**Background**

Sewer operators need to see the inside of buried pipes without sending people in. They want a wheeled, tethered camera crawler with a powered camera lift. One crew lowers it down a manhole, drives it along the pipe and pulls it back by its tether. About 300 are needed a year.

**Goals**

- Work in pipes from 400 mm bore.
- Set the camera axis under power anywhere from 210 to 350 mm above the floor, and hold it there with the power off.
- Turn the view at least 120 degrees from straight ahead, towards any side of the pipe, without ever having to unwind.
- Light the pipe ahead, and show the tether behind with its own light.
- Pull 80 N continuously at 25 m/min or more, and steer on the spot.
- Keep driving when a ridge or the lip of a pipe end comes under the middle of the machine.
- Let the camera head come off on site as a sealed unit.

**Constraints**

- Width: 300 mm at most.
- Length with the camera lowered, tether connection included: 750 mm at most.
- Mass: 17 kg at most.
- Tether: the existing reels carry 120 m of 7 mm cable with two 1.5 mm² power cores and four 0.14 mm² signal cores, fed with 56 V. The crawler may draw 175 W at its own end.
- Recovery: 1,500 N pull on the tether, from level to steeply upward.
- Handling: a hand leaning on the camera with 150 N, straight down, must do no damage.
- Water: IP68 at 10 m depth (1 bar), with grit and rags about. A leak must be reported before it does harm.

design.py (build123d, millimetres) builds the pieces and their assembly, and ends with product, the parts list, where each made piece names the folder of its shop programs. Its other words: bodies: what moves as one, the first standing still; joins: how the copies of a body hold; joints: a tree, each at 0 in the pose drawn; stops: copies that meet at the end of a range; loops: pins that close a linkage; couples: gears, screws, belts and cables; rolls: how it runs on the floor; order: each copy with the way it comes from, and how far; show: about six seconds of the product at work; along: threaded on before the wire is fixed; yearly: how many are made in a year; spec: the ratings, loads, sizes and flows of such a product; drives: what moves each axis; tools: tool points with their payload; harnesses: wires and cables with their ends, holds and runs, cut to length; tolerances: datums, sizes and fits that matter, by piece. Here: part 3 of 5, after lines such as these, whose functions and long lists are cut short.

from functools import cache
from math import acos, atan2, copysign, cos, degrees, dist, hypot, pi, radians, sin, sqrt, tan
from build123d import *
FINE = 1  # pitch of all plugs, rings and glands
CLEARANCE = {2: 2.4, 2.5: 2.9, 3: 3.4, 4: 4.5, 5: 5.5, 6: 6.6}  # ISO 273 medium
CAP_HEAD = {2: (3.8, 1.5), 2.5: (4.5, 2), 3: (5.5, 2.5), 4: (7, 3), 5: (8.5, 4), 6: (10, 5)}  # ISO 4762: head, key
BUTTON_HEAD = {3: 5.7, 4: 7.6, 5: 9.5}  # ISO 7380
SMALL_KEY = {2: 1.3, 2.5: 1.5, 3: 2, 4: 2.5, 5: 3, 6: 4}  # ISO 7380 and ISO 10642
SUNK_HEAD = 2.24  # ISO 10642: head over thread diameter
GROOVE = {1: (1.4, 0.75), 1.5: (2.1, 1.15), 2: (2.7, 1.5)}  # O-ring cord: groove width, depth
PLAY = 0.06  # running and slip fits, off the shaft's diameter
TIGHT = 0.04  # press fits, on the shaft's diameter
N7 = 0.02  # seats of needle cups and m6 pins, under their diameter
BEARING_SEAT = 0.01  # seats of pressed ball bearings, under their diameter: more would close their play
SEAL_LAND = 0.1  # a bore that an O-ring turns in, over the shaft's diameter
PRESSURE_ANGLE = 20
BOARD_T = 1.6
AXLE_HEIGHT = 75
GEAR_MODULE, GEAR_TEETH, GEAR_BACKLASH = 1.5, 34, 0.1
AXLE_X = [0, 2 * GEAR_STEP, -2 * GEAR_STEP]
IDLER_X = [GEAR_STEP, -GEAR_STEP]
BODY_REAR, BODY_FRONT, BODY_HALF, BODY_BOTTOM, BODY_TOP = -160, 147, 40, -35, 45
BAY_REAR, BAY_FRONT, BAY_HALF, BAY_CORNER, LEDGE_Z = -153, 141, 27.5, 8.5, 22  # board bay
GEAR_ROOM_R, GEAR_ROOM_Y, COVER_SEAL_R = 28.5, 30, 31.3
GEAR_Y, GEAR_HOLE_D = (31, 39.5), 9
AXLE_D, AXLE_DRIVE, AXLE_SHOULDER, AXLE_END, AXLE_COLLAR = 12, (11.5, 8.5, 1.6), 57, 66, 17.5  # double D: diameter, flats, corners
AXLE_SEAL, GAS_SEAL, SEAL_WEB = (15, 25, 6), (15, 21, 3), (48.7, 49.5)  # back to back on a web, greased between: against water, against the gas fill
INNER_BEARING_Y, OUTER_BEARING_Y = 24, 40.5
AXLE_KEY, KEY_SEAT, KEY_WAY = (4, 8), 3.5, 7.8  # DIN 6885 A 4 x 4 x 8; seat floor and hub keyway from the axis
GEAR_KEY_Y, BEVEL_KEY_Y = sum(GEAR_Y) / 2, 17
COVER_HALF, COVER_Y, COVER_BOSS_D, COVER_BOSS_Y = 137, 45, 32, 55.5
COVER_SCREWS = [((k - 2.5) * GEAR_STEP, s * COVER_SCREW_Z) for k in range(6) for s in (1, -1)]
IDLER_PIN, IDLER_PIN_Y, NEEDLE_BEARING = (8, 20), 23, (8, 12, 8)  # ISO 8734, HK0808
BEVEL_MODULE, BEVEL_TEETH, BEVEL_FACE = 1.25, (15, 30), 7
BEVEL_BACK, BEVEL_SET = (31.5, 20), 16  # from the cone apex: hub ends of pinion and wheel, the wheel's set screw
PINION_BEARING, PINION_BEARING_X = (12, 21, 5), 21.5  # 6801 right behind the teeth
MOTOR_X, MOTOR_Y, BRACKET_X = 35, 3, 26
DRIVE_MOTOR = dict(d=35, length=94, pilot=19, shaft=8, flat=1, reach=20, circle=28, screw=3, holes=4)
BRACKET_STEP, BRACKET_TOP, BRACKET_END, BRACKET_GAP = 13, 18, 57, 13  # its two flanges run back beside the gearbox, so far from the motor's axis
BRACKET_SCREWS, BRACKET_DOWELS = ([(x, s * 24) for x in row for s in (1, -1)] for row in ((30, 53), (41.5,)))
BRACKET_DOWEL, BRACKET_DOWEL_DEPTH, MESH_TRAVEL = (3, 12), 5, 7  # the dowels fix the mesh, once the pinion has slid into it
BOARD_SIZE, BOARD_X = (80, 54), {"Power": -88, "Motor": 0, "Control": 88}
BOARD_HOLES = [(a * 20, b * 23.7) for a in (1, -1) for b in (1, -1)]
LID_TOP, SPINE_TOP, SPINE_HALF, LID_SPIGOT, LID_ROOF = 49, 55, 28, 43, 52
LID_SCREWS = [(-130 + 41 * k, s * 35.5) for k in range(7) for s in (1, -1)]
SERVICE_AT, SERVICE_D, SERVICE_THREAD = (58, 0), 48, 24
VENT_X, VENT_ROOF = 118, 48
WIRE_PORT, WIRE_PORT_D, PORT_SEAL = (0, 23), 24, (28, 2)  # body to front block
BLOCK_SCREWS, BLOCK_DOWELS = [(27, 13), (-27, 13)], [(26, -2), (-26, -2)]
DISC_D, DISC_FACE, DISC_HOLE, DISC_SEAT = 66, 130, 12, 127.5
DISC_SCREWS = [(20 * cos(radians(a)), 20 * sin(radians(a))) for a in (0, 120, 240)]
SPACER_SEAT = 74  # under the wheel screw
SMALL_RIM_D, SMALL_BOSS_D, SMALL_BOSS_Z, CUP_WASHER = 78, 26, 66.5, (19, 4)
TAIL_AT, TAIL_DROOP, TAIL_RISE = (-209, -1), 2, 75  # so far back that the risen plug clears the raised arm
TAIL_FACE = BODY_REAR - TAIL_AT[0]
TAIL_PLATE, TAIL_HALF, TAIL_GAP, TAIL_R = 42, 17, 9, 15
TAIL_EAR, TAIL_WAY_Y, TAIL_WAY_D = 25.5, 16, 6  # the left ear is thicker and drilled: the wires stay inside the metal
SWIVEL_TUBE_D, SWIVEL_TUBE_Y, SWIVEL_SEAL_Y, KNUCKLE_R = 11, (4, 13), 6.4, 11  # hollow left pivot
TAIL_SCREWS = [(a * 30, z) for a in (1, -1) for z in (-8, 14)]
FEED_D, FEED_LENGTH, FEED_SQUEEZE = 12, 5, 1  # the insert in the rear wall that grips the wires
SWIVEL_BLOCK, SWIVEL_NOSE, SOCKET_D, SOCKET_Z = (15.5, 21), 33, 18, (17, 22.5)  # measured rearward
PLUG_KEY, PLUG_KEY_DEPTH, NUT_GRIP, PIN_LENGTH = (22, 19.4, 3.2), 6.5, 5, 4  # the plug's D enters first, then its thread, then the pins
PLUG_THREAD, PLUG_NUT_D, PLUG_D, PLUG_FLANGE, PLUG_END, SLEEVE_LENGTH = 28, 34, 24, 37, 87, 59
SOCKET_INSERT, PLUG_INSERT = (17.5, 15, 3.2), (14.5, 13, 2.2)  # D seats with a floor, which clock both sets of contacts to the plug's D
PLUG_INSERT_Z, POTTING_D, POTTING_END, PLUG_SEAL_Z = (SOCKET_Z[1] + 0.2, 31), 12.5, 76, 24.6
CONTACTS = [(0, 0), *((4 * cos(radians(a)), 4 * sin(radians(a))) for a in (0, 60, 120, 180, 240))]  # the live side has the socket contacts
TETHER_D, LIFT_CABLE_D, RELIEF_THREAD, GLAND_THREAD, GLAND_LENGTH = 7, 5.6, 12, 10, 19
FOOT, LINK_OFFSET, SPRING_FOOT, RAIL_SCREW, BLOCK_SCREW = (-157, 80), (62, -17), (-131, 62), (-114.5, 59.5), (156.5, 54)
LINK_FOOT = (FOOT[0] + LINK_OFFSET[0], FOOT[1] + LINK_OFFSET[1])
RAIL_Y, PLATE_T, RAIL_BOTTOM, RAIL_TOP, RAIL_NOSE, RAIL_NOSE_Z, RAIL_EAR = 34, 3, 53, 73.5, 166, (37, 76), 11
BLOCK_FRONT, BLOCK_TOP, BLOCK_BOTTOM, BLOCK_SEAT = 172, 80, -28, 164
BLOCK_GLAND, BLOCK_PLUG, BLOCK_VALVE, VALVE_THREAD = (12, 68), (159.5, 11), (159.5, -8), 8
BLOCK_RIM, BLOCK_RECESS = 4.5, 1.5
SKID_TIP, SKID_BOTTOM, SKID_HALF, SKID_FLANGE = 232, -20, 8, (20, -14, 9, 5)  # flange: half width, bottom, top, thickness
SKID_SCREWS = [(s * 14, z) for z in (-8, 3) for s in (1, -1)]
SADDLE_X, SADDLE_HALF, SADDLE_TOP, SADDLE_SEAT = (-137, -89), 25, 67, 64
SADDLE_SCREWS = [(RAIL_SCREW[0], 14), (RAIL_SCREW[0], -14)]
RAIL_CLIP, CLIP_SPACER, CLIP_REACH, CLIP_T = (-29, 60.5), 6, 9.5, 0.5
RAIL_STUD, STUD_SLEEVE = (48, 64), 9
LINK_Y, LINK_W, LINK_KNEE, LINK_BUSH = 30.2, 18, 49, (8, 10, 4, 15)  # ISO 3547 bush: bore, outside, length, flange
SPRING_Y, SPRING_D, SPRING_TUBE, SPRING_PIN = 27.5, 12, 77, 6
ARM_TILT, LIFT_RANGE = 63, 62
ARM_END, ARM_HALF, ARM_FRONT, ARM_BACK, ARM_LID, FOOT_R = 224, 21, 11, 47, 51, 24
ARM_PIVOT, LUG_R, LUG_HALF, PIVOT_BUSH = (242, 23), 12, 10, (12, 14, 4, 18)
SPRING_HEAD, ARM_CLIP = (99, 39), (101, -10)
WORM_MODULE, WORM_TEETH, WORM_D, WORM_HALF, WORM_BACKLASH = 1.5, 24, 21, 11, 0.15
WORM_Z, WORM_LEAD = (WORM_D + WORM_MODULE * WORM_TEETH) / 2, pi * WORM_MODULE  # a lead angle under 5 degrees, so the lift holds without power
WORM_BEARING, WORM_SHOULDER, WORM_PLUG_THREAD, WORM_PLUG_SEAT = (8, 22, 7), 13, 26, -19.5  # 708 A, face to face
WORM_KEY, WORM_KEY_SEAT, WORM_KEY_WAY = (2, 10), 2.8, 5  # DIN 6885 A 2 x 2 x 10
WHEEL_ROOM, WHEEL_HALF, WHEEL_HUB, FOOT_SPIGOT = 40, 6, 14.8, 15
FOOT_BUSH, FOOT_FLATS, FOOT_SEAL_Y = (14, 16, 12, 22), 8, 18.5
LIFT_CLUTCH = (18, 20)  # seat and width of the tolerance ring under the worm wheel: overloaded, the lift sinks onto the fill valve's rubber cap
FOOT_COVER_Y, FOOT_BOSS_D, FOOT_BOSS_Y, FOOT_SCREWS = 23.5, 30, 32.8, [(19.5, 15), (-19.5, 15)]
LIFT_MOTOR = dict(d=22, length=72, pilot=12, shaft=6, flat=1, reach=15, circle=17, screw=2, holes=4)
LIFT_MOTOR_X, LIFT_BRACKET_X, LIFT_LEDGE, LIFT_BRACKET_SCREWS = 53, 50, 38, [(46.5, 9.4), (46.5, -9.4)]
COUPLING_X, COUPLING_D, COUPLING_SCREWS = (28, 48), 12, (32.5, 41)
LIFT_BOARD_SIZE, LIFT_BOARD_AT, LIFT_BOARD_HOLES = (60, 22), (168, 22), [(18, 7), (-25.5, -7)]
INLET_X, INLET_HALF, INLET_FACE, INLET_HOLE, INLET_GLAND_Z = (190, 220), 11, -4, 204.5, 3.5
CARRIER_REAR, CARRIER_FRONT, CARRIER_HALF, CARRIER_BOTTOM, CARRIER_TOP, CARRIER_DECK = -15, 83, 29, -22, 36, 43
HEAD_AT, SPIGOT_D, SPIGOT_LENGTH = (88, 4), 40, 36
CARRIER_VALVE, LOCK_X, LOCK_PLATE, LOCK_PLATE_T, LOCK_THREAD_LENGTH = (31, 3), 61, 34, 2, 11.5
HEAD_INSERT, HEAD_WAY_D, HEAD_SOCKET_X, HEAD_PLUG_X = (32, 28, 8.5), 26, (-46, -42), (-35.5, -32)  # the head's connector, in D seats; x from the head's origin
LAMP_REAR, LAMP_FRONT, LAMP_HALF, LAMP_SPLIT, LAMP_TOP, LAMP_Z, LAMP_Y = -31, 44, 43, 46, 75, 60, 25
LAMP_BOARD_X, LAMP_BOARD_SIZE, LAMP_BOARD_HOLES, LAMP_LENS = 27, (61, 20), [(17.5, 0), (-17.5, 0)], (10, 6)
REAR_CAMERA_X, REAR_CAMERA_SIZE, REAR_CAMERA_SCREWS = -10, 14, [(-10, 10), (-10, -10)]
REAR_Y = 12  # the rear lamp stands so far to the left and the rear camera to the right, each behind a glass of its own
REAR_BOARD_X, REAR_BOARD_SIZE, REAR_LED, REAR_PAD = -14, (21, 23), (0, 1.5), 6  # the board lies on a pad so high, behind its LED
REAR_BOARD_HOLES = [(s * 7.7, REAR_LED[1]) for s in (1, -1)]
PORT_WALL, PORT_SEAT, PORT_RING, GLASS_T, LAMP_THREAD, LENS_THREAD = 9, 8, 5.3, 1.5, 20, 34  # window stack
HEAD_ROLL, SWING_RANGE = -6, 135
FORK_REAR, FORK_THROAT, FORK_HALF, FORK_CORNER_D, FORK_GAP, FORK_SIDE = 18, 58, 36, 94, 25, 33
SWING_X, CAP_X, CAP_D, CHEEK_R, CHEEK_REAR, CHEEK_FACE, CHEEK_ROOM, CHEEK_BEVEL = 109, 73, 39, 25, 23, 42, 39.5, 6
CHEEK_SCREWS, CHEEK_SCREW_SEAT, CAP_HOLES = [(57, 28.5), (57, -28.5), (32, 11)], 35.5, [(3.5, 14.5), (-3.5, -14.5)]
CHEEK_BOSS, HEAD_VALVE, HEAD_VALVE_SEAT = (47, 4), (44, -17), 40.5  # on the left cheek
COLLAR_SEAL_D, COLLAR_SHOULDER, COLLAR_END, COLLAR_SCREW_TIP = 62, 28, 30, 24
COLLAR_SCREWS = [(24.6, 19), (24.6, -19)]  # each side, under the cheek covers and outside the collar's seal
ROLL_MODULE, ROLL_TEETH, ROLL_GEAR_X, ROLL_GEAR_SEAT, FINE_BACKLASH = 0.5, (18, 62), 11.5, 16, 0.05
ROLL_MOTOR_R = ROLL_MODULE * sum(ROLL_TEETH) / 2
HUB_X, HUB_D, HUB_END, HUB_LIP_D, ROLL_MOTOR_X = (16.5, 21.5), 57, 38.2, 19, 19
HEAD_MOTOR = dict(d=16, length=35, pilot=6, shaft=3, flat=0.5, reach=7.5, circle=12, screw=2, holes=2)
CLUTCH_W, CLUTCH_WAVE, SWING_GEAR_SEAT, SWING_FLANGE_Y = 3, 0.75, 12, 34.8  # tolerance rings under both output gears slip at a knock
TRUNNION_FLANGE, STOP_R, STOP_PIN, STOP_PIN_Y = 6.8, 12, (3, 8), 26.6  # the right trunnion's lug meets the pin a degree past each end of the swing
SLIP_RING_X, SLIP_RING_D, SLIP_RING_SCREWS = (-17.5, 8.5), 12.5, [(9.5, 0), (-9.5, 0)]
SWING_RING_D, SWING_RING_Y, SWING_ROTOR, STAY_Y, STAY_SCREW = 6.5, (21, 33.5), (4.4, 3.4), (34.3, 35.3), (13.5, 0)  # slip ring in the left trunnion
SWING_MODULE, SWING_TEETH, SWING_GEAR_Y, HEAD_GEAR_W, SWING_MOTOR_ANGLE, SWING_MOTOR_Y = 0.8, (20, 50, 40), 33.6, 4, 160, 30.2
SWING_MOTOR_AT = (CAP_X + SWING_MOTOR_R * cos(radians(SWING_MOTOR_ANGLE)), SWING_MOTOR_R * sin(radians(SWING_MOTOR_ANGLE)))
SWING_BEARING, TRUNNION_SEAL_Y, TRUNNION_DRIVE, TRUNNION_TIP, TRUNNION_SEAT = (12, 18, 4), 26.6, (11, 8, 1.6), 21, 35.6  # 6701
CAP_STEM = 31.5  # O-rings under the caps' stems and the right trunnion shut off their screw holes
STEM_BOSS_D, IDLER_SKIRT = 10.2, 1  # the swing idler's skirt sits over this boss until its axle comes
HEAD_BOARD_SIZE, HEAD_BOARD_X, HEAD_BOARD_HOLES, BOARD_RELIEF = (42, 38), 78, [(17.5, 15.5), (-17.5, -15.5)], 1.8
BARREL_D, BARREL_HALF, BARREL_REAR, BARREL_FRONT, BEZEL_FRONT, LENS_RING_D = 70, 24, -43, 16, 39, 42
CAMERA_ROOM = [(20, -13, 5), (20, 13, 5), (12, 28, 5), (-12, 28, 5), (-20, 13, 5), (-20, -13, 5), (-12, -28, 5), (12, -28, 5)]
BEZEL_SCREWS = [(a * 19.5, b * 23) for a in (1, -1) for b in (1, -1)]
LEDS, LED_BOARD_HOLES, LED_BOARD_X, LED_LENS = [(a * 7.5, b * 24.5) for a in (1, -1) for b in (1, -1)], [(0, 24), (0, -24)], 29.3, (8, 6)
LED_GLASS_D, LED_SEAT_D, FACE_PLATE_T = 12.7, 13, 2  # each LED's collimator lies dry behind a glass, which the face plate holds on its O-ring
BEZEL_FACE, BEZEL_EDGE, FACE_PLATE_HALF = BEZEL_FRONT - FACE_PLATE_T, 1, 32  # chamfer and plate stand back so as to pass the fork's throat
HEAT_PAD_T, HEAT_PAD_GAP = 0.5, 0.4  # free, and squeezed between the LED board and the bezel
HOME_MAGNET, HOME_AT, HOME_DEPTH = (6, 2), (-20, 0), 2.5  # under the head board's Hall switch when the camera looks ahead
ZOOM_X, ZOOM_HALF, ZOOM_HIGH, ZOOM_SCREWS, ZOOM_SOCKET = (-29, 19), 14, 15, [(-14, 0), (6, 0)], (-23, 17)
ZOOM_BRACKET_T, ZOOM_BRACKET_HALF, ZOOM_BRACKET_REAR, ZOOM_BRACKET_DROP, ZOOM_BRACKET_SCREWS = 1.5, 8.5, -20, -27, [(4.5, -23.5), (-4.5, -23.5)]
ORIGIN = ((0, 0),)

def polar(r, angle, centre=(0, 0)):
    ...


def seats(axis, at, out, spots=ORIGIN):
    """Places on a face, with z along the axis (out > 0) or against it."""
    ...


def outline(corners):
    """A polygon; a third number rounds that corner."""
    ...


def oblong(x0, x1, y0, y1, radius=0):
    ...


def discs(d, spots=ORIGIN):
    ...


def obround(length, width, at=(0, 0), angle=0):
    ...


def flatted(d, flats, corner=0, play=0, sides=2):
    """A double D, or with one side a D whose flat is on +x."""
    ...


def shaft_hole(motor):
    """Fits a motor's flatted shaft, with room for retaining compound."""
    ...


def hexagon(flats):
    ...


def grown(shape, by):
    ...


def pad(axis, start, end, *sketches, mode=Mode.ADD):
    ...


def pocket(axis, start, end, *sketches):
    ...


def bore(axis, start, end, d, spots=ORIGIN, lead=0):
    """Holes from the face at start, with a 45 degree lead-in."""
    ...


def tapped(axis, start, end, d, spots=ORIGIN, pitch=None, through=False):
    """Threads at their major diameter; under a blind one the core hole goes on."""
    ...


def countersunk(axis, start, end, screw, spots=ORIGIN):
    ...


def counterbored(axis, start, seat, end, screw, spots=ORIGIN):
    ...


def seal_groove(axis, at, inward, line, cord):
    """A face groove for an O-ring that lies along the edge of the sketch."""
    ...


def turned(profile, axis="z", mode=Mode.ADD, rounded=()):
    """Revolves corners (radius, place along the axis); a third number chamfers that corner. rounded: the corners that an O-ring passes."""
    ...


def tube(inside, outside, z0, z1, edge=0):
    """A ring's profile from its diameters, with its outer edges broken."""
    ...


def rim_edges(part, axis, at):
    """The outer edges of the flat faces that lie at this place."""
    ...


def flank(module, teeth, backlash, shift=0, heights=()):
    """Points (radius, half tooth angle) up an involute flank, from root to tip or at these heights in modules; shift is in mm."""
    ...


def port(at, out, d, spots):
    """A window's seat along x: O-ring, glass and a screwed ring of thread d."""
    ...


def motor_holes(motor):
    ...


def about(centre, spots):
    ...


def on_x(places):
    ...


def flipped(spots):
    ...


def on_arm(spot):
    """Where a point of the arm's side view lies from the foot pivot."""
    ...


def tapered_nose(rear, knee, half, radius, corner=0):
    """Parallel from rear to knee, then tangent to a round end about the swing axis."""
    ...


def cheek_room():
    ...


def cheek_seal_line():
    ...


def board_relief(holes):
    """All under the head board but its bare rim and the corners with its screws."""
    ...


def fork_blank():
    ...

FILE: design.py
@cache
def make_fork():
    swing, board_holes = on_x([SWING_X]), about((HEAD_BOARD_X, 0), flipped(HEAD_BOARD_HOLES))
    with BuildPart() as fork:
        add(fork_blank())
        pad("y", -FORK_HALF, FORK_HALF, tapered_nose(FORK_REAR - 1, 48, FORK_HALF, CHEEK_R), mode=Mode.INTERSECT)
        pocket("z", -FORK_HALF, FORK_HALF, oblong(FORK_THROAT, 150, -FORK_GAP, FORK_GAP))
        bore("y", -FORK_SIDE, IDLER_SKIRT - FORK_SIDE, 15, on_x([CAP_X]))
        pad("y", -FORK_SIDE, IDLER_SKIRT - FORK_SIDE, discs(STEM_BOSS_D, on_x([CAP_X])))
        for s in (1, -1):
            pocket("y", s * FORK_HALF, s * FORK_SIDE, oblong(CHEEK_REAR - 0.2, 150, -FORK_HALF, FORK_HALF))
            seal_groove("y", s * FORK_SIDE, -s, cheek_seal_line(), 1.5)
            bore("y", s * FORK_SIDE, s * (FORK_SIDE - SWING_BEARING[2]), SWING_BEARING[1] - BEARING_SEAT, swing, lead=0.3)
            bore("y", s * FORK_SIDE, s * (FORK_SIDE - SWING_BEARING[2] - 0.4), 16, swing)
            bore("y", s * (FORK_SIDE - SWING_BEARING[2] - 0.4), s * FORK_GAP, SWING_BEARING[0] + SEAL_LAND, swing, lead=0.6)
            bore("y", s * FORK_SIDE, s * (CAP_STEM - GROOVE[1][1]), 8, on_x([CAP_X]))
            tapped("y", s * CAP_STEM, s * FORK_GAP, 3, on_x([CAP_X]), through=True)
            tapped("y", s * FORK_SIDE, s * COLLAR_SCREW_TIP, 3, COLLAR_SCREWS, through=True)
            tapped("y", s * FORK_SIDE, s * (FORK_SIDE - 4.2), 2, CHEEK_SCREWS)
        bore("y", -FORK_SIDE, 0.6 - STOP_PIN_Y, STOP_PIN[0] - N7, on_x([SWING_X + STOP_R]), lead=0.3)
        # swing motor: in from the left, screwed to the right wall
        bore("y", FORK_SIDE, -SWING_MOTOR_Y, HEAD_MOTOR["d"] + 0.4, [SWING_MOTOR_AT])
        bore("y", -FORK_SIDE, -SWING_MOTOR_Y, HEAD_MOTOR["pilot"], [SWING_MOTOR_AT])
        countersunk("y", -FORK_SIDE, -SWING_MOTOR_Y, 2, about(SWING_MOTOR_AT, motor_holes(HEAD_MOTOR)))
        bore("y", FORK_SIDE, 15, 13, [(45, -8)], lead=1)  # wires to the head board
        pocket("y", FORK_SIDE, FORK_SIDE - BOARD_RELIEF, Pos(HEAD_BOARD_X, 0) * board_relief(flipped(HEAD_BOARD_HOLES)))
        tapped("y", FORK_SIDE, FORK_SIDE - 5.1, 2, board_holes + about(swing[0], [STAY_SCREW]))
    return fork.part


def cheek_cover(screws):
    with BuildSketch() as boss:  # the raised pad that meets the pipe wall first
        add(tapered_nose(CAP_X, CAP_X + 8, 17.5, 14.5))
        add(discs(CAP_D + 3, on_x([CAP_X])), mode=Mode.SUBTRACT)
        fillet(boss.vertices().sort_by(Axis.X)[:2], 2.5)
    with BuildPart() as cover:
        pad("y", FORK_SIDE, CHEEK_FACE, tapered_nose(CHEEK_REAR, 64, FORK_SIDE, CHEEK_R))
        chamfer(rim_edges(cover, "y", CHEEK_FACE), CHEEK_BEVEL)
        pad("y", CHEEK_FACE, CHEEK_FACE + 2, boss.sketch)
        chamfer(rim_edges(cover, "y", CHEEK_FACE + 2), 1.2)
        pocket("y", FORK_SIDE, CHEEK_ROOM, cheek_room())
        bore("y", CHEEK_FACE, CHEEK_ROOM, 8, on_x([CAP_X]))
        bore("y", CHEEK_FACE, CHEEK_FACE - GROOVE[1][0], 8 + 2 * GROOVE[1][1], on_x([CAP_X]))
        counterbored("y", CHEEK_FACE, CHEEK_SCREW_SEAT, FORK_SIDE, 2, screws)
    return cover.part


@cache
def make_cheek_cover():
    """The right one, which lies turned over."""
    return cheek_cover(flipped(CHEEK_SCREWS))


@cache
def make_valve_cheek_cover():
    """The left one, with the head's fill valve."""
    x, z = HEAD_VALVE
    with BuildSketch() as room:
        add(cheek_room())
        add(oblong(x - 12, x + 5.5, z - 12, z + 5.5, 5), mode=Mode.SUBTRACT)
        fillet([room.vertices().sort_by_distance((*corner, 0))[0] for corner in ((x - 7, z + 5.5), (x + 5.5, z - 5.3))], 4.2)
    with BuildPart() as cover:
        add(cheek_cover(CHEEK_SCREWS))
        pad("y", CHEEK_ROOM, HEAD_VALVE_SEAT - 5, cheek_room())
        pocket("y", FORK_SIDE, CHEEK_ROOM, room.sketch)
        bore("y", CHEEK_FACE, HEAD_VALVE_SEAT, 15, [HEAD_VALVE])
        tapped("y", HEAD_VALVE_SEAT, FORK_SIDE, VALVE_THREAD, [HEAD_VALVE], FINE, through=True)
        pad("y", CHEEK_FACE, CHEEK_FACE + 1.5, discs(11, [CHEEK_BOSS]))
        chamfer(rim_edges(cover, "y", CHEEK_FACE + 1.5), 1.2)
    return cover.part


@cache
def make_cheek_cap():
    """Holds the cheek cover down; on the right its stem is the swing idler's axle."""
    stem, face = (8 - PLAY) / 2, CHEEK_FACE + 1.5
    with BuildPart() as cap:
        turned([(0, CAP_STEM), (stem, CAP_STEM, 0.2), (stem, CHEEK_FACE), (CAP_D / 2, CHEEK_FACE), (CAP_D / 2, face, 0.4), (0, face)])
        countersunk("z", face - 0.5, FORK_SIDE - 2, 3)
        bore("z", face, face - 0.5, 9)
        bore("z", face, CHEEK_FACE, 2.5, CAP_HOLES)
    return cap.part


def camera_seal_line():
    return grown(outline(CAMERA_ROOM), 1.5)


def camera_flats():
    pad("y", -BARREL_HALF, BARREL_HALF, oblong(-BARREL_D, BARREL_D, -BARREL_D, BARREL_D), mode=Mode.INTERSECT)


def barrel_blank():
    r = BARREL_D / 2
    with BuildPart() as blank:
        turned([(0, BARREL_REAR), (20, BARREL_REAR), (30, -36), (r, -26), (r, BARREL_FRONT), (0, BARREL_FRONT)], "x")
    return blank.part


@cache
def make_barrel():
    with BuildPart() as barrel:
        add(barrel_blank())
        camera_flats()
        pocket("x", BARREL_FRONT, ZOOM_X[0] - 2, outline([(20, -13, 5.5), (20, 13, 5.5), (12, 28, 5.5), (-12, 28, 5.5), (-15, 22, 5.5), (-15, -19.5, 5.5), (16.5, -19.5, 5.5)]))
        seal_groove("x", BARREL_FRONT, -1, camera_seal_line(), 1)
        tapped("x", BARREL_FRONT, BARREL_FRONT - 7.8, 2.5, BEZEL_SCREWS)
        tapped("x", BARREL_FRONT, BARREL_FRONT - 5.3, 2, ZOOM_BRACKET_SCREWS)
        bore("y", BARREL_HALF, 0, 10, lead=0.3)
        bore("y", BARREL_HALF, BARREL_HALF - HOME_DEPTH, HOME_MAGNET[0] + 0.1, [HOME_AT], lead=0.3)
        pocket("y", -BARREL_HALF, -TRUNNION_TIP, flatted(*TRUNNION_DRIVE))
        tapped("y", -TRUNNION_TIP, 0, 3, through=True)
        for s in (1, -1):  # cooling grooves
            pocket("z", s * BARREL_D / 2, s * 32, *[obround(38, 4.5, (-11, y)) for y in (-9, 0, 9)])
    return barrel.part


def bezel_blank():
    with BuildPart() as blank:
        turned([(0, BARREL_FRONT), (BARREL_D / 2, BARREL_FRONT), (BARREL_D / 2, BEZEL_FACE, BEZEL_EDGE), (0, BEZEL_FACE)], "x")
        bore("x", BEZEL_FRONT, BARREL_FRONT, LENS_THREAD - 6)
        port(BEZEL_FRONT, 1, LENS_THREAD, ORIGIN)
    return blank.part


@cache
def make_bezel():
    floor, land = LED_BOARD_X + HEAT_PAD_GAP, BEZEL_FACE - GLASS_T
    with BuildPart() as bezel:
        add(bezel_blank())
        camera_flats()
        pocket("x", BARREL_FRONT, floor, outline(CAMERA_ROOM))
        pad("x", floor, LED_BOARD_X, *[oblong(-2.5, 2.5, z - copysign(2.5, z), z + copysign(7, z), 2.4) for _, z in LED_BOARD_HOLES])
        bore("x", BEZEL_FACE, LED_BOARD_X - 0.3, LED_LENS[0], LEDS)
        bore("x", BEZEL_FACE, land - 0.1, LED_SEAT_D, LEDS)  # the glass floats on its O-ring, just off this land
        for led in LEDS:
            seal_groove("x", land, -1, discs(LED_SEAT_D - GROOVE[1][0], [led]), 1)
        tapped("x", LED_BOARD_X, LED_BOARD_X + 3.2, 2, LED_BOARD_HOLES)
        bore("x", BEZEL_FACE, BARREL_FRONT, CLEARANCE[2.5], BEZEL_SCREWS)
    return bezel.part


@cache
def make_face_plate():
    """Clamped at its corners by the bezel's screws, and round its middle by the lens ring."""
    with BuildPart() as plate:
        with BuildSketch():
            Circle(BARREL_D / 2 - BEZEL_EDGE)
            Rectangle(2 * BARREL_HALF, 2 * FACE_PLATE_HALF, mode=Mode.INTERSECT)
        extrude(amount=FACE_PLATE_T)
        bore("z", FACE_PLATE_T, 0, LENS_THREAD + 0.4)
        bore("z", FACE_PLATE_T, 0, LED_LENS[0] + 1, LEDS)
        countersunk("z", FACE_PLATE_T, 0, 2.5, BEZEL_SCREWS)
    return plate.part


@cache
def make_heat_pad():
    """Gap filler of 3 W/m K that beds the LED board on the bezel's floor."""
    (y, z), r = LEDS[0], LED_LENS[0] / 2 + 0.2
    with BuildPart() as sheet:
        pad("z", 0, HEAT_PAD_T, grown(outline(CAMERA_ROOM), -0.5))
        bore("z", HEAT_PAD_T, 0, LENS_THREAD - 6)
        pocket("z", 0, HEAT_PAD_T, *[oblong(-y - r, y + r, s * (z - r), s * BARREL_D / 2, r) for s in (1, -1)])
    return sheet.part


@cache
def make_zoom_bracket():
    t, under = ZOOM_BRACKET_T, -ZOOM_HIGH - ZOOM_BRACKET_T
    with BuildPart() as bracket:
        pad("y", -ZOOM_BRACKET_HALF, ZOOM_BRACKET_HALF, outline([(ZOOM_BRACKET_REAR, -ZOOM_HIGH), (ZOOM_BRACKET_REAR, under), (BARREL_FRONT, under, t), (BARREL_FRONT, ZOOM_BRACKET_DROP),
                                                                 (BARREL_FRONT + t, ZOOM_BRACKET_DROP), (BARREL_FRONT + t, -ZOOM_HIGH, 2 * t)]))
        bore("z", -ZOOM_HIGH, under, CLEARANCE[2], ZOOM_SCREWS)
        bore("x", BARREL_FRONT + t, BARREL_FRONT, CLEARANCE[2], ZOOM_BRACKET_SCREWS)
    return bracket.part


# ================================================================ bare circuit boards
def board(size, holes, screw, corner=2, window=None):
    with BuildPart() as laminate:
        pad("z", 0, BOARD_T, oblong(-size[0] / 2, size[0] / 2, -size[1] / 2, size[1] / 2, corner))
        bore("z", BOARD_T, 0, screw + 0.2, holes)
        if window:
            pocket("z", BOARD_T, 0, window)
    return laminate.part


def make_power_board():
    return board(BOARD_SIZE, BOARD_HOLES, 2.5, window=discs(3, on_x([-35.05])))  # peg of the Micro-Fit socket


def make_motor_board():
    return board(BOARD_SIZE, BOARD_HOLES, 2.5)


def make_control_board():
    return board(BOARD_SIZE, BOARD_HOLES, 2.5)


def make_lift_board():
    return board(LIFT_BOARD_SIZE, LIFT_BOARD_HOLES, 2.5)


def make_lamp_board():
    return board(LAMP_BOARD_SIZE, LAMP_BOARD_HOLES, 2.5)


def make_rear_lamp_board():
    return board(REAR_BOARD_SIZE, REAR_BOARD_HOLES, 2, corner=1)


def make_head_board():
    return board(HEAD_BOARD_SIZE, HEAD_BOARD_HOLES, 2, window=discs(9, on_x([CAP_X - HEAD_BOARD_X])))


def make_led_board():
    with BuildPart() as laminate:
        pad("z", 0, BOARD_T, grown(outline(CAMERA_ROOM), -0.5))
        bore("z", BOARD_T, 0, 24)
        bore("z", BOARD_T, 0, 2.2, LED_BOARD_HOLES)
    return laminate.part


# ================================================================ bought parts
@cache
def cap_screw(d, length):
    """ISO 4762."""
    head, key = CAP_HEAD[d]
    with BuildPart() as screw:
        turned([(0, -length), (d / 2, -length, 0.1 * d), (d / 2, 0), (head / 2, 0), (head / 2, d, 0.08 * d), (0, d)])
        pocket("z", d, 0.45 * d, hexagon(key))
    return screw.part


@cache
def button_screw(d, length):
    """ISO 7380."""
    r, high = BUTTON_HEAD[d] / 2, 0.55 * d
    with BuildPart() as screw:
        with BuildSketch(Plane.XZ):
            with BuildLine():
                Polyline((0.45 * r, high), (0, high), (0, -length), (0.4 * d, -length), (d / 2, 0.1 * d - length), (d / 2, 0), (r, 0), (r, 0.15 * high))
                RadiusArc((r, 0.15 * high), (0.45 * r, high), -1.2 * r)
            make_face()
        revolve(axis=Axis.Z)
        pocket("z", high, 0.35 * high, hexagon(SMALL_KEY[d]))
    return screw.part


@cache
def sunk_screw(d, length):
    """ISO 10642."""
    r = SUNK_HEAD * d / 2
    with BuildPart() as screw:
        turned([(0, -length), (d / 2, -length, 0.1 * d), (d / 2, d / 2 - r), (r, 0), (0, 0)])
        pocket("z", 0, -0.44 * d, hexagon(SMALL_KEY[d]))
    return screw.part


@cache
def set_screw(d, length):
    """ISO 4026."""
    with BuildPart() as screw:
        turned([(0, -length), (d / 2, -length, 0.12 * d), (d / 2, 0), (0, 0)])
        pocket("z", 0, -0.39 * min(d, length), hexagon(d / 2))
    return screw.part


@cache
def plain_ring(inside, outside, length, edge=0):
    """Washers, shims, spacers, pins and glass."""
    with BuildPart() as ring:
        turned(tube(inside, outside, 0, length, edge))
    return ring.part


def make_retaining_ring():
    with BuildPart() as ring:
        add(plain_ring(16.4, 19.9, 1.2))
        pocket("z", 0, 1.2, oblong(0, 11, -1, 1))
    return ring.part


def tolerance_ring(d, width=CLUTCH_W):
    """A split band of spring steel; its waves are drawn solid"""
    with BuildPart() as ring:
        add(plain_ring(d - 2 * CLUTCH_WAVE, d + TIGHT, width, 0.3))
        pocket("z", 0, width, oblong(0, d, -0.3, 0.3))
    return ring.part


@cache
def inner_ring(d, outside, width):
    with BuildPart() as ring:
        race = d / 2 + 0.15 * (outside - d)
        turned([(d / 2, 0, 0.25), (race, 0), (race, width), (d / 2, width, 0.25)])
    return ring.part


@cache
def outer_ring(d, outside, width):
    """With the balls and seals, which stand back from its faces."""
    race, land = d / 2 + 0.15 * (outside - d) + 0.03, outside / 2 - 0.14 * (outside - d)
    with BuildPart() as ring:
        turned([(race, 0.2), (land, 0.2), (land, 0), (outside / 2, 0, 0.25), (outside / 2, width, 0.25), (land, width), (land, width - 0.2), (race, width - 0.2)])
    return ring.part


@cache
def flanged_bush(d, outside, length, flange):
    with BuildPart() as bush:
        turned([(d / 2, 1 - length), (outside / 2, 1 - length, 0.4), (outside / 2, 0), (flange / 2, 0), (flange / 2, 1), (d / 2, 1, 0.3)])
    return bush.part


@cache
def lip_seal(d, outside, width):
    """Its back lies on z = 0; it holds the pressure on its open side. The sprung lip is drawn free, into its shaft."""
    r, room = d / 2, (outside - d) / 2
    section = [(0.93, 0), (1, 0.1), (1, 0.9), (0.93, 1), (0.74, 1), (0.74, 0.3), (0.42, 0.3), (0.5, 0.85), (0.32, 0.95), (-0.12, 0.75), (-0.12, 0.68), (0.25, 0.3), (0, 0.12), (0, 0.04), (0.3, 0)]
    with BuildPart() as seal:
        turned([(r + a * room, b * width) for a, b in section])
    return seal.part


@cache
def o_ring(d, cord):
    with BuildPart() as ring:
        Torus((d + cord) / 2, cord / 2)
    return ring.part


def laid_ring(line, cord):
    """An O-ring as it lies in a groove along the edge of a sketch."""
    path = line.face().outer_wire()
    with BuildPart() as ring:
        with BuildSketch(Plane(path @ 0, z_dir=path % 0)):
            Circle(cord / 2)
        sweep(path=path)
    return ring.part


@cache
def parallel_key(width, length):
    """DIN 6885 A, lying along z, on y = 0."""
    with BuildPart() as key:
        pad("y", 0, width, obround(length, width, angle=90))
    return key.part


def gearmotor_case(motor):
    r, length, pilot = motor["d"] / 2, motor["length"], (motor["pilot"] - PLAY) / 2
    with BuildPart() as case:
        turned([(0, -length), (r - 0.3, -length, 0.5), (r - 0.3, -0.4 * length), (r, -0.4 * length), (r, 0, 0.3), (pilot, 0), (pilot, 1.5, 0.3), (0, 1.5)])
        bore("z", 1.5, -6.1, motor["shaft"] + PLAY)
        bore("z", 0, -2.4 * motor["screw"], motor["screw"], motor_holes(motor))
    return case.part


def gearmotor_shaft(motor):
    r = motor["shaft"] / 2
    with BuildPart() as shaft:
        turned([(0, -6), (r, -6), (r, motor["reach"], 0.3), (0, motor["reach"])])
        pocket("z", motor["reach"], 3.3, oblong(motor["flat"] - r, -2 * r, -r, r))
    return shaft.part


def bevel_gear(which, hub):
    """Straight bevel pinion (0) or wheel (1); the cone's apex is the origin, and hub the profile behind the teeth."""
    teeth, mate = BEVEL_TEETH[which], BEVEL_TEETH[1 - which]
    cone, reach = atan2(teeth, mate), BEVEL_MODULE * hypot(teeth, mate) / 2
    back_r, toe = reach * tan(cone), 1 - BEVEL_FACE / reach
    heel = lambda height, across=0: Vector(reach * sin(cone) + height * cos(cone), across, reach * cos(cone) - height * sin(cone))
    side = [polar(r, a) for r, a in flank(BEVEL_MODULE, teeth / cos(cone), GEAR_BACKLASH)]
    side = [(side[0][0] - 0.4, side[0][1]), *side]
    corners = [heel(u - back_r, v) for u, v in side] + [heel(u - back_r, -v) for u, v in side[::-1]]
    tooth = Solid.make_loft([Wire.make_polygon([c * k for c in corners]) for k in (toe + 0.002, 0.998)], ruled=True)
    root, under = heel(-1.25 * BEVEL_MODULE), heel(-2.2 * BEVEL_MODULE * (1 + which * 0.4))
    with BuildPart() as gear:
        turned([(0, root.Z * toe), (root.X * toe, root.Z * toe), (root.X, root.Z), (under.X, under.Z), (hub[0][0], under.Z + 0.5), *hub, (0, BEVEL_BACK[which])])
        with PolarLocations(0, teeth):
            add(tooth)
    return gear.part


@cache
def make_bevel_pinion():
    r = PINION_BEARING[0] / 2
    with BuildPart() as gear:
        add(bevel_gear(0, [(7.2, PINION_BEARING_X), (r, PINION_BEARING_X), (r, BEVEL_BACK[0], 0.4)]))
        pocket("z", 0, BEVEL_BACK[0], shaft_hole(DRIVE_MOTOR))
    return gear.part


@cache
def make_bevel_wheel():
    with BuildPart() as gear:
        add(bevel_gear(1, [(10, BEVEL_BACK[1], 0.4)]))
        bore("z", BEVEL_BACK[1], 0, AXLE_D, lead=0.4)
        bore("x", -10, 0, 4, [(0, BEVEL_SET)])
        pocket("z", 0, BEVEL_BACK[1], oblong(0, KEY_WAY, -AXLE_KEY[0] / 2, AXLE_KEY[0] / 2))
    return gear.part


def worm_gap(r):
    """Width of the worm's groove at a radius."""
    return WORM_LEAD / 2 + 2 * (r - WORM_D / 2) * tan(radians(PRESSURE_ANGLE))


@cache
def make_worm():
    root, over = WORM_D / 2 - 1.25 * WORM_MODULE, WORM_D / 2 + 1.2 * WORM_MODULE
    section = Plane.XZ * outline([(root, -worm_gap(root) / 2), (over, -worm_gap(over) / 2), (over, worm_gap(over) / 2), (root, worm_gap(root) / 2)])
    one_turn = sweep(section, Helix(WORM_LEAD, WORM_LEAD, WORM_D / 2), is_frenet=True)
    with BuildPart() as worm:
        turned(tube(0, WORM_D + 2 * WORM_MODULE, -WORM_HALF, WORM_HALF, 1.5))
        for k in range(-3, 3):
            add(Pos(0, 0, k * WORM_LEAD) * one_turn, mode=Mode.SUBTRACT)
        pad("z", -WORM_SHOULDER, WORM_SHOULDER, discs(12))
        bore("z", WORM_SHOULDER, -WORM_SHOULDER, WORM_BEARING[0])
        pocket("z", WORM_SHOULDER, -WORM_SHOULDER, oblong(-WORM_KEY[0] / 2, WORM_KEY[0] / 2, 0, WORM_KEY_WAY))
    return worm.part


def throat_gap(z):
    """A worm wheel's tooth gap so far off its middle: it climbs the worm's round, follows its lead, and is eased toward the faces."""
    shift = WORM_D / 2 - sqrt(WORM_D ** 2 / 4 - z ** 2)
    middle = 180 / WORM_TEETH + degrees(atan2(z, WORM_D / 2 - shift)) / WORM_TEETH
    side = flank(WORM_MODULE, WORM_TEETH, WORM_BACKLASH + 0.1 * shift, shift, (-1.25, -0.6, -0.2, 0.2, 0.6, 1.1))
    rising, falling = ([polar(r, middle + s * (180 / WORM_TEETH - a)) for r, a in side[::s]] for s in (1, -1))
    return Wire.make_polygon([(x, y, z) for x, y in (*rising, polar(side[-1][0] + 1, middle), *falling)])


@cache
def make_worm_wheel():
    gap = Solid.make_loft([throat_gap(k * (WHEEL_HALF + 0.1) / 2) for k in range(-2, 3)])
    with BuildPart() as wheel:
        turned(tube(0, WHEEL_ROOM - 0.4, -WHEEL_HALF, WHEEL_HALF))
        Torus(WORM_Z, WORM_D / 2 - WORM_MODULE, mode=Mode.SUBTRACT)
        with PolarLocations(0, WORM_TEETH):
            add(gap, mode=Mode.SUBTRACT)
        turned(tube(0, 26, -WHEEL_HUB, WHEEL_HUB, 0.5))
        bore("z", -WHEEL_HUB, WHEEL_HUB, LIFT_CLUTCH[0], lead=0.8)
    return wheel.part


def spring_eye(neck_end):
    pad("y", -2, 2, discs(10), oblong(-2, 2, 0, neck_end))
    bore("y", 2, -2, SPRING_PIN)


def make_gas_spring_tube():
    with BuildPart() as cylinder:
        turned([(0, 8), (SPRING_D / 2, 8, 1.5), (SPRING_D / 2, SPRING_TUBE, 1), (2.03, SPRING_TUBE), (2.03, 22), (0, 22)])
        spring_eye(8)
    return cylinder.part


def make_gas_spring_rod():
    with BuildPart() as rod:
        turned(tube(0, 4, 8, 68))
        spring_eye(8)
    return rod.part


@cache
def make_gland():
    with BuildPart() as gland:
        turned([(LIFT_CABLE_D / 2 + 0.3, -5), (GLAND_THREAD / 2, -5, 0.5), (GLAND_THREAD / 2, 6), (5.8, 6), (5.8, GLAND_LENGTH, 1.5), (LIFT_CABLE_D / 2, GLAND_LENGTH),
                (LIFT_CABLE_D / 2, 8), (LIFT_CABLE_D / 2 + 0.3, 8)])
        pad("z", 0, 4, hexagon(12))
        pad("z", 6, 15, hexagon(12))
        bore("z", 15, 0, LIFT_CABLE_D)
    return gland.part


@cache
def make_p_clip():
    """Its screw is on z, the cable runs along x."""
    r = LIFT_CABLE_D / 2
    centre = [(CLIP_REACH, r + CLIP_T)]
    with BuildPart() as clip:
        pad("x", -4.5, 4.5, discs(2 * (r + CLIP_T), centre), oblong(-3.5, CLIP_REACH, 0, 2 * CLIP_T))
        bore("x", 4.5, -4.5, LIFT_CABLE_D, centre)
        bore("z", 2 * CLIP_T, 0, CLEARANCE[3])
    return clip.part


def make_strain_relief():
    r = TETHER_D / 2
    coils = [p for k in range(13) for p in ((6, 22 + 2.5 * k), (6, 23.7 + 2.5 * k), (5.6, 24.1 + 2.5 * k))]
    with BuildPart() as relief:
        pad("z", 0, 15, hexagon(13))
        turned([(0, -8), (RELIEF_THREAD / 2, -8, 0.5), (RELIEF_THREAD / 2, 15.5), (6.5, 15.5), (6.5, 21), *coils, (6.5, 55.5), (6.5, SLEEVE_LENGTH, 0.8), (0, SLEEVE_LENGTH)])
        bore("z", SLEEVE_LENGTH, -8, 2 * r)
    return relief.part


def make_socket_insert():
    with BuildPart() as insert:
        pad("z", *SOCKET_Z, flatted(*SOCKET_INSERT, -PLAY, sides=1))
        pad("z", SOCKET_Z[1], SOCKET_Z[1] + PIN_LENGTH, discs(1.5, CONTACTS))
    return insert.part


def make_plug_insert():
    with BuildPart() as insert:
        pad("z", *PLUG_INSERT_Z, flatted(*PLUG_INSERT, -PLAY, sides=1))
        bore("z", PLUG_INSERT_Z[0], SOCKET_Z[1] + PIN_LENGTH + 0.5, 1.5, CONTACTS, lead=0.4)
    return insert.part


def make_head_plug():
    with BuildPart() as insert:
        pad("z", *HEAD_PLUG_X, flatted(*HEAD_INSERT, -PLAY, sides=1))
        pad("z", HEAD_PLUG_X[0], HEAD_PLUG_X[0] - PIN_LENGTH, discs(1.5, CONTACTS))
    return insert.part


def make_head_socket():
    face = HEAD_PLUG_X[0] - 0.2
    with BuildPart() as insert:
        pad("z", *HEAD_SOCKET_X, flatted(*HEAD_INSERT, -PLAY, sides=1))
        turned([(0, HEAD_SOCKET_X[1]), (SOCKET_D / 2, HEAD_SOCKET_X[1]), (SOCKET_D / 2, face, 0.5), (0, face)])
        bore("z", face, face - PIN_LENGTH - 0.5, 1.5, CONTACTS, lead=0.4)
        bore("z", face, HEAD_SOCKET_X[0], 1.5, [polar(4, 300)])  # the empty way vents the air that the spigot pushes in
    return insert.part


@cache
def fill_valve(cap_d, cap_high, slotted):
    with BuildPart() as valve:
        turned([(0, -5), (VALVE_THREAD / 2, -5, 0.5), (VALVE_THREAD / 2, 0), (cap_d / 2, 0), (cap_d / 2, cap_high, 0.7), (0, cap_high)])
        if slotted:
            pocket("z", cap_high, cap_high - 1, obround(cap_d + 2, 1.5, angle=25))
    return valve.part


def make_slip_ring_case():
    with BuildPart() as case:
        turned([(0, SLIP_RING_X[0] - 2), (12, SLIP_RING_X[0] - 2), (12, SLIP_RING_X[0]), (SLIP_RING_D / 2, SLIP_RING_X[0]), (SLIP_RING_D / 2, SLIP_RING_X[1], 0.5),
                (3.02, SLIP_RING_X[1]), (3.02, SLIP_RING_X[1] - 14.1), (0, SLIP_RING_X[1] - 14.1)])
        bore("z", SLIP_RING_X[0], SLIP_RING_X[0] - 2, CLEARANCE[2.5], SLIP_RING_SCREWS)
    return case.part


def make_slip_ring_rotor():
    with BuildPart() as rotor:
        turned(tube(0, 6 - TIGHT, SLIP_RING_X[1] - 14, SLIP_RING_X[1] + 6, 0.3))
    return rotor.part


def make_swing_ring_case():
    with BuildPart() as case:
        turned(tube(0, SWING_RING_D, *SWING_RING_Y, 0.3))
        bore("z", SWING_RING_Y[1], SWING_RING_Y[0] + 1.9, SWING_ROTOR[0] + PLAY)
    return case.part


def make_swing_ring_rotor():
    with BuildPart() as rotor:
        turned(tube(0, SWING_ROTOR[0], SWING_RING_Y[0] + 2, SWING_RING_Y[1] + 0.3))
        pad("z", SWING_RING_Y[1], STAY_Y[1], flatted(*SWING_ROTOR))
    return rotor.part


@cache
def collimator(d, high):
    """Stands on the board, with the LED in its hollow."""
    with BuildPart() as lens:
        add(plain_ring(0, d, high, 0.3))
        bore("z", 0, 2.6, 5.5)
    return lens.part


def make_zoom_block():
    with BuildPart() as block:
        pad("x", *ZOOM_X, oblong(-ZOOM_HALF, ZOOM_HALF, -ZOOM_HIGH, ZOOM_HIGH, 3))
        turned([(0, ZOOM_X[1]), (11, ZOOM_X[1]), (11, 31), (9, 31), (8, 29.5), (0, 30.5)], "x")
        bore("z", -ZOOM_HIGH, -ZOOM_HIGH + 4.5, 2, ZOOM_SCREWS)
        x, z = ZOOM_SOCKET
        pad("x", x, x - 4.5, oblong(-4.3, 4.3, ZOOM_HIGH, z + 2))  # JST SH 6 socket
        pocket("x", x, x - 2.6, oblong(-3.55, 3.55, z - 1.45, z + 1.45))
    return block.part


def make_rear_camera():
    half = REAR_CAMERA_SIZE / 2
    with BuildPart() as camera:
        pad("x", REAR_CAMERA_X - 5, REAR_CAMERA_X + 5, oblong(-half, half, -half, half, 1), oblong(-13, 13, -half, 1.5 - half))
        pad("x", REAR_CAMERA_X - 5, REAR_CAMERA_X - 11, discs(10))
        bore("z", 1.5 - half, -half, CLEARANCE[2], REAR_CAMERA_SCREWS)
    return camera.part


# ================================================================ where each copy stands
LEFTWARD, RIGHTWARD, FORWARD, FLIP = Rot(-90, 0, 0), Rot(90, 0, 0), Plane.YZ.location, Rot(180, 0, 0)  # where a piece's z points


def side_view(spot, y=0):
    return Pos(spot[0], y, spot[1])


def on(frame, axis, at, out, spots=ORIGIN):
    return [frame * seat for seat in seats(axis, at, out, spots)]


def both(frame, y, out, spots=ORIGIN):
    """Left, then right; z points away from the centre plane if out > 0."""
    return on(frame, "y", y, out, spots) + on(frame, "y", -y, -out, spots)

def along(places, z):
    return [place * Pos(0, 0, z) for place in places]


def in_groove(cord):
    """How far an O-ring's middle lies under the face that it seals."""
    return GROOVE[cord][1] / 2


def in_mesh(direction, teeth, phase, own_teeth):
    """The turn that puts a gear in mesh with its neighbour."""
    return direction + 180 + ((direction - phase) * teeth + 180) / own_teeth


TRACTOR = Pos(0, 0, AXLE_HEIGHT)
SIDES = [TRACTOR, TRACTOR * Rot(0, 0, 180)]  # the right drive is the left one turned round
AXLES = [side * Pos(x, 0, 0) * LEFTWARD for side in SIDES for x in AXLE_X]
AXLE_NAMES = ["left middle", "left drive", "left rear", "right middle", "right rear", "right drive"]  # each side is commanded by its front wheel
MIDDLE, ENDS = AXLES[::3], AXLES[1:3] + AXLES[4:]
IDLERS = [side * Pos(x, 0, 0) * LEFTWARD for side in SIDES for x in IDLER_X]
APEXES = [side * Pos(0, MOTOR_Y, 0) * Rot(0, 90, 0) for side in SIDES]
PINIONS = [apex * Rot(0, 0, -90 / BEVEL_TEETH[0]) for apex in APEXES]
TAIL = TRACTOR * side_view(TAIL_AT)
PLUG = TAIL * Rot(0, -90 - TAIL_DROOP, 0)
ARM = TRACTOR * side_view(FOOT) * Rot(0, -ARM_TILT, 0)
WORM = ARM * Pos(0, 0, WORM_Z) * Rot(0, 90, 0)
SPRING_TOP = about(FOOT, [on_arm(SPRING_HEAD)])[0]
SPRING_LEAN = degrees(atan2(SPRING_TOP[0] - SPRING_FOOT[0], SPRING_TOP[1] - SPRING_FOOT[1]))
CARRIER = TRACTOR * side_view(FOOT) * side_view(on_arm(ARM_PIVOT))
NECK = CARRIER * side_view(HEAD_AT) * FORWARD
HEAD = CARRIER * side_view(HEAD_AT) * Rot(HEAD_ROLL, 0, 0)
ROLL = HEAD * FORWARD
ROLL_MOTOR = ROLL * Pos(0, -ROLL_MOTOR_R, 0)
SWING_MOTOR = HEAD * side_view(SWING_MOTOR_AT) * RIGHTWARD
SWING_IDLER_PHASE = in_mesh(180, SWING_TEETH[2], 0, SWING_TEETH[1])
ROLL_PINION = ROLL_MOTOR * Rot(0, 0, in_mesh(-90, ROLL_TEETH[1], 0, ROLL_TEETH[0]))
SWING_PINION = SWING_MOTOR * Rot(0, 0, in_mesh(SWING_MOTOR_ANGLE, SWING_TEETH[1], SWING_IDLER_PHASE, SWING_TEETH[0]))
CAMERA = HEAD * Pos(SWING_X, 0, 0)
CHEEKS = [HEAD, HEAD * FLIP]
LAMP_PORTS = on(CARRIER, "x", LAMP_FRONT, 1, [(LAMP_Y, LAMP_Z), (-LAMP_Y, LAMP_Z)]) + on(CARRIER, "x", LAMP_REAR, -1, [(REAR_Y, LAMP_Z), (-REAR_Y, LAMP_Z)])
REAR_CAMERA = CARRIER * Pos(0, -REAR_Y, LAMP_Z)
LOCK_PLATES = [CARRIER * Pos(0, 0, CARRIER_TOP), TRACTOR * Pos(VENT_X - LOCK_X, 0, SPINE_TOP)]  # the second guards the vent plug
LENS_PORT = on(CAMERA, "x", BEZEL_FRONT, 1)
PORT_SEAL_Z = -(PORT_SEAT + PORT_RING + GLASS_T) / 2
CLIPS = [TRACTOR * side_view(RAIL_CLIP, RAIL_Y - CLIP_SPACER) * RIGHTWARD, ARM * Pos(*ARM_CLIP, ARM_FRONT) * FLIP]
BOARDS = {name: TRACTOR * Pos(x, 0, LEDGE_Z) for name, x in BOARD_X.items()}
BOARDS.update(Lift=ARM * side_view(LIFT_BOARD_AT), Lamp=CARRIER * Pos(LAMP_BOARD_X, 0, LAMP_Z) * FORWARD, Head=HEAD * Pos(HEAD_BOARD_X, FORK_SIDE, 0) * LEFTWARD,
              LED=CAMERA * Pos(LED_BOARD_X - BOARD_T, 0, 0) * FORWARD)
BOARDS["Rear lamp"] = CARRIER * Pos(REAR_BOARD_X, REAR_Y, LAMP_Z - REAR_LED[1]) * Rot(0, 0, 180) * FORWARD

AT = {
    **{name: [TRACTOR] for name in ("Body", "Lid", "Front block", "Skid", "Saddle")},
    "Motor bracket": SIDES,
    **{name: ENDS for name in ("End axle", "Wheel spacer", "Rim", "Tyre", "Hub disc")},
    **{name: MIDDLE for name in ("Middle axle", "Small rim", "Small tyre")},
    **{name: [PLUG] for name in ("Swivel", "Socket insert", "Plug insert", "Plug shell", "Plug nut")},
    **{name: [ARM] for name in ("Arm", "Arm lid", "Lift bracket", "Inlet block")},
    **{name: [WORM] for name in ("Worm", "Worm shaft", "Coupling")},
    **{name: [CARRIER] for name in ("Carrier", "Side cover", "Lamp base", "Lamp housing")},
    **{name: [NECK] for name in ("Neck", "Slip ring", "Head plug", "Head socket")},
    **{name: [ROLL] for name in ("Collar", "Collar guard", "Roll hub", "Ring driver", "Slip ring rotor")},
    **{name: [CAMERA] for name in ("Barrel", "Bezel", "Zoom bracket", "Zoom camera")},
    **{f"{name} board": [place] for name, place in BOARDS.items()},
    # drives
    "Gear cover": [side * LEFTWARD for side in SIDES],
    "Gear cover seal": along(MIDDLE, BODY_HALF - in_groove(2)),
    "Gear cover screw": both(TRACTOR, COVER_Y, 1, COVER_SCREWS),
    "Axle gear": [axle_at * Rot(0, 0, 90) for axle_at in AXLES],
    "Axle key": [at * Pos(0, KEY_SEAT, 0) for at in along(AXLES, GEAR_KEY_Y) + along(MIDDLE, BEVEL_KEY_Y)],
    "Shim ring": along(AXLES, GEAR_ROOM_Y) + along(MIDDLE, INNER_BEARING_Y - 1),
    **dict.fromkeys(("Axle bearing", "Axle bearing inner"), along(AXLES, INNER_BEARING_Y)),
    **dict.fromkeys(("Cover bearing", "Cover bearing inner"), along(AXLES, OUTER_BEARING_Y)),
    "Axle seal": along(AXLES, SEAL_WEB[1]),
    "Gas seal": [at * FLIP for at in along(AXLES, SEAL_WEB[0])],
    "Grit washer": AXLES,
    "Idler gear": IDLERS,
    "Idler pin": along(IDLERS, IDLER_PIN_Y),
    "Needle bearing": along(IDLERS, GEAR_Y[0]),
    "Bevel wheel": [at * Rot(0, 0, 90) for at in along(MIDDLE, MOTOR_Y)],
    "Bevel pinion": PINIONS,
    **dict.fromkeys(("Pinion bearing", "Pinion bearing inner"), along(APEXES, PINION_BEARING_X)),
    "Bevel set screw": [side * Pos(0, MOTOR_Y + BEVEL_SET, AXLE_D / 2 + 4) for side in SIDES],
    "Drive motor": [at * FLIP for at in along(APEXES, MOTOR_X)],
    "Drive motor shaft": [at * FLIP for at in along(PINIONS, MOTOR_X)],
    "Drive motor screw": [at for side in SIDES for at in on(side, "x", PINION_BEARING_X, -1, about((MOTOR_Y, 0), motor_holes(DRIVE_MOTOR)))],
    "Bracket screw": [at for side in SIDES for at in on(side, "z", BRACKET_TOP, 1, BRACKET_SCREWS)],
    "Bracket dowel": [at for side in SIDES for at in on(side, "z", BRACKET_STEP - BRACKET_DOWEL_DEPTH, 1, BRACKET_DOWELS)],
    "Board screw": [at for name, holes in (("Power", BOARD_HOLES), ("Motor", BOARD_HOLES), ("Control", BOARD_HOLES), ("Lift", LIFT_BOARD_HOLES), ("Lamp", LAMP_BOARD_HOLES))
                    for at in on(BOARDS[name], "z", BOARD_T, 1, holes)],
    "Lid seal": along([TRACTOR], BODY_TOP - in_groove(2)),
    "Lid screw": on(TRACTOR, "z", LID_TOP, 1, LID_SCREWS),
    "Service cap": on(TRACTOR, "z", SPINE_TOP, 1, [SERVICE_AT]),
    "Service cap seal": on(TRACTOR, "z", SPINE_TOP - in_groove(1.5), 1, [SERVICE_AT]),
    "Vent plug": on(TRACTOR, "z", SPINE_TOP, 1, on_x([VENT_X])),
    # wheels
    "Wheel screw": along(ENDS, SPACER_SEAT),
    "Disc screw": [at for end in ENDS for at in on(end, "z", DISC_SEAT, 1, DISC_SCREWS)],
    "Cup washer": along(MIDDLE, SMALL_BOSS_Z) + both(TRACTOR, RAIL_Y + PLATE_T, 1, [BLOCK_SCREW]),
    # tail
    "Tail fork": [TAIL],
    "Tail screw": on(TAIL, "x", TAIL_PLATE, -1, TAIL_SCREWS),
    "Tail seal": on(TAIL, "x", TAIL_FACE - in_groove(1.5), 1, [(TAIL_WAY_Y, 0)]),
    "Sealing insert": on(TAIL, "x", TAIL_FACE - FEED_SQUEEZE / 2, 1, [(TAIL_WAY_Y, 0)]),
    "Swivel pin": on(TAIL, "y", -TAIL_HALF, -1),
    "Swivel tube": [TAIL * LEFTWARD],
    "Swivel seal": on(TAIL, "y", SWIVEL_SEAL_Y, 1),
    "Plug seal": along([PLUG], PLUG_SEAL_Z),
    "Strain relief": along([PLUG], PLUG_END),
    # lift base
    "Port seal": on(TRACTOR, "x", BODY_FRONT + in_groove(2), 1, [WIRE_PORT]),
    "Block dowel": on(TRACTOR, "x", BODY_FRONT - 5, 1, BLOCK_DOWELS),
    "Block screw": on(TRACTOR, "x", BLOCK_SEAT, 1, BLOCK_SCREWS),
    "Skid screw": on(TRACTOR, "x", BLOCK_FRONT - BLOCK_RECESS + SKID_FLANGE[3], 1, SKID_SCREWS),
    "Block plug": on(TRACTOR, "z", BLOCK_TOP, 1, [BLOCK_PLUG]) + on(TAIL, "y", TAIL_EAR, 1),
    "Body fill valve": on(TRACTOR, "z", BLOCK_TOP, 1, [BLOCK_VALVE]),
    "Gland": on(TRACTOR, "x", BODY_FRONT, -1, [BLOCK_GLAND]) + on(ARM, "x", INLET_X[0], -1, [(0, INLET_GLAND_Z)]),
    "Saddle screw": on(TRACTOR, "z", SADDLE_SEAT, 1, SADDLE_SCREWS),
    "Left rail": [TRACTOR * Pos(0, RAIL_Y + PLATE_T, 0) * RIGHTWARD],
    "Right rail": [TRACTOR * Pos(0, -RAIL_Y, 0) * RIGHTWARD],
    "Rail screw": both(TRACTOR, RAIL_Y + PLATE_T, 1, [RAIL_SCREW]),
    "Pivot screw": both(TRACTOR, RAIL_Y + PLATE_T, 1, [SPRING_FOOT, LINK_FOOT]),
    "Cable clip": CLIPS,
    "Clip spacer": along(CLIPS[:1], -CLIP_SPACER),
    "Rail clip screw": along(CLIPS[:1], 2 * CLIP_T),
    "Stud sleeve": on(TRACTOR, "y", RAIL_Y + PLATE_T, 1, [RAIL_STUD]),
    "Stud screw": on(TRACTOR, "y", RAIL_Y + PLATE_T + STUD_SLEEVE, 1, [RAIL_STUD]),
    "Arm clip screw": along(CLIPS[1:], 2 * CLIP_T),
    "Link": [TRACTOR * side_view(LINK_FOOT, y) * RIGHTWARD for y in (LINK_Y + PLATE_T, -LINK_Y)],
    "Link bush": both(TRACTOR, LINK_Y, -1, [LINK_FOOT]) + both(CARRIER, LINK_Y, -1, [LINK_OFFSET]),
    "Link sleeve": both(TRACTOR, SADDLE_HALF, 1, [LINK_FOOT]),
    "Link pin": both(CARRIER, CARRIER_HALF, 1, [LINK_OFFSET]),
    "Link pin screw": both(CARRIER, CARRIER_HALF + 7, 1, [LINK_OFFSET]),
    "Rod sleeve": both(TRACTOR, RAIL_Y, -1, [SPRING_FOOT]),
    "Spring sleeve": both(ARM, ARM_HALF, 1, [SPRING_HEAD]),
    "Spring screw": both(ARM, ARM_HALF + RAIL_Y - SADDLE_HALF, 1, [SPRING_HEAD]),
    "Gas spring": [TRACTOR * side_view(SPRING_TOP, s * SPRING_Y) * Rot(0, SPRING_LEAN + 180, 0) for s in (1, -1)],
    "Gas spring rod": [TRACTOR * side_view(SPRING_FOOT, s * SPRING_Y) * Rot(0, SPRING_LEAN, 0) for s in (1, -1)],
    # arm
    "Foot shaft": [ARM * RIGHTWARD],
    "Lift tolerance ring": along([ARM * RIGHTWARD], -LIFT_CLUTCH[1] / 2),
    "Worm wheel": [ARM * RIGHTWARD * Rot(0, 0, 90)],
    "Worm key": [WORM * Pos(0, WORM_KEY_SEAT, 0)],
    "Foot shaft seal": both(ARM, FOOT_SEAL_Y, 1),
    "Foot cover": [ARM, ARM * Rot(0, 0, 180)],
    "Foot cover seal": both(ARM, ARM_HALF - GROOVE[1.5][0] / 2, 1),
    "Foot cover screw": both(ARM, FOOT_COVER_Y, 1, FOOT_SCREWS),
    "Foot bush": both(ARM, FOOT_BOSS_Y, 1),
    **dict.fromkeys(("Worm bearing", "Worm bearing inner"), [WORM * Pos(0, 0, WORM_SHOULDER), WORM * Pos(0, 0, -WORM_SHOULDER) * FLIP]),
    "Worm plug": [WORM * Pos(0, 0, WORM_PLUG_SEAT) * FLIP],
    "Worm plug seal": [WORM * Pos(0, 0, WORM_PLUG_SEAT - 2) * FLIP],
    "Coupling screw": on(ARM, "z", WORM_Z + COUPLING_D / 2, 1, on_x(COUPLING_SCREWS)),
    **dict.fromkeys(("Lift motor", "Lift motor shaft"), [WORM * Pos(0, 0, LIFT_MOTOR_X) * FLIP]),
    "Motor screw": on(ARM, "x", LIFT_BRACKET_X, -1, about((0, WORM_Z), motor_holes(LIFT_MOTOR))) + on(ROLL_MOTOR, "z", HUB_X[0], -1, motor_holes(HEAD_MOTOR))
    + on(SWING_MOTOR, "z", FORK_SIDE, 1, motor_holes(HEAD_MOTOR)),
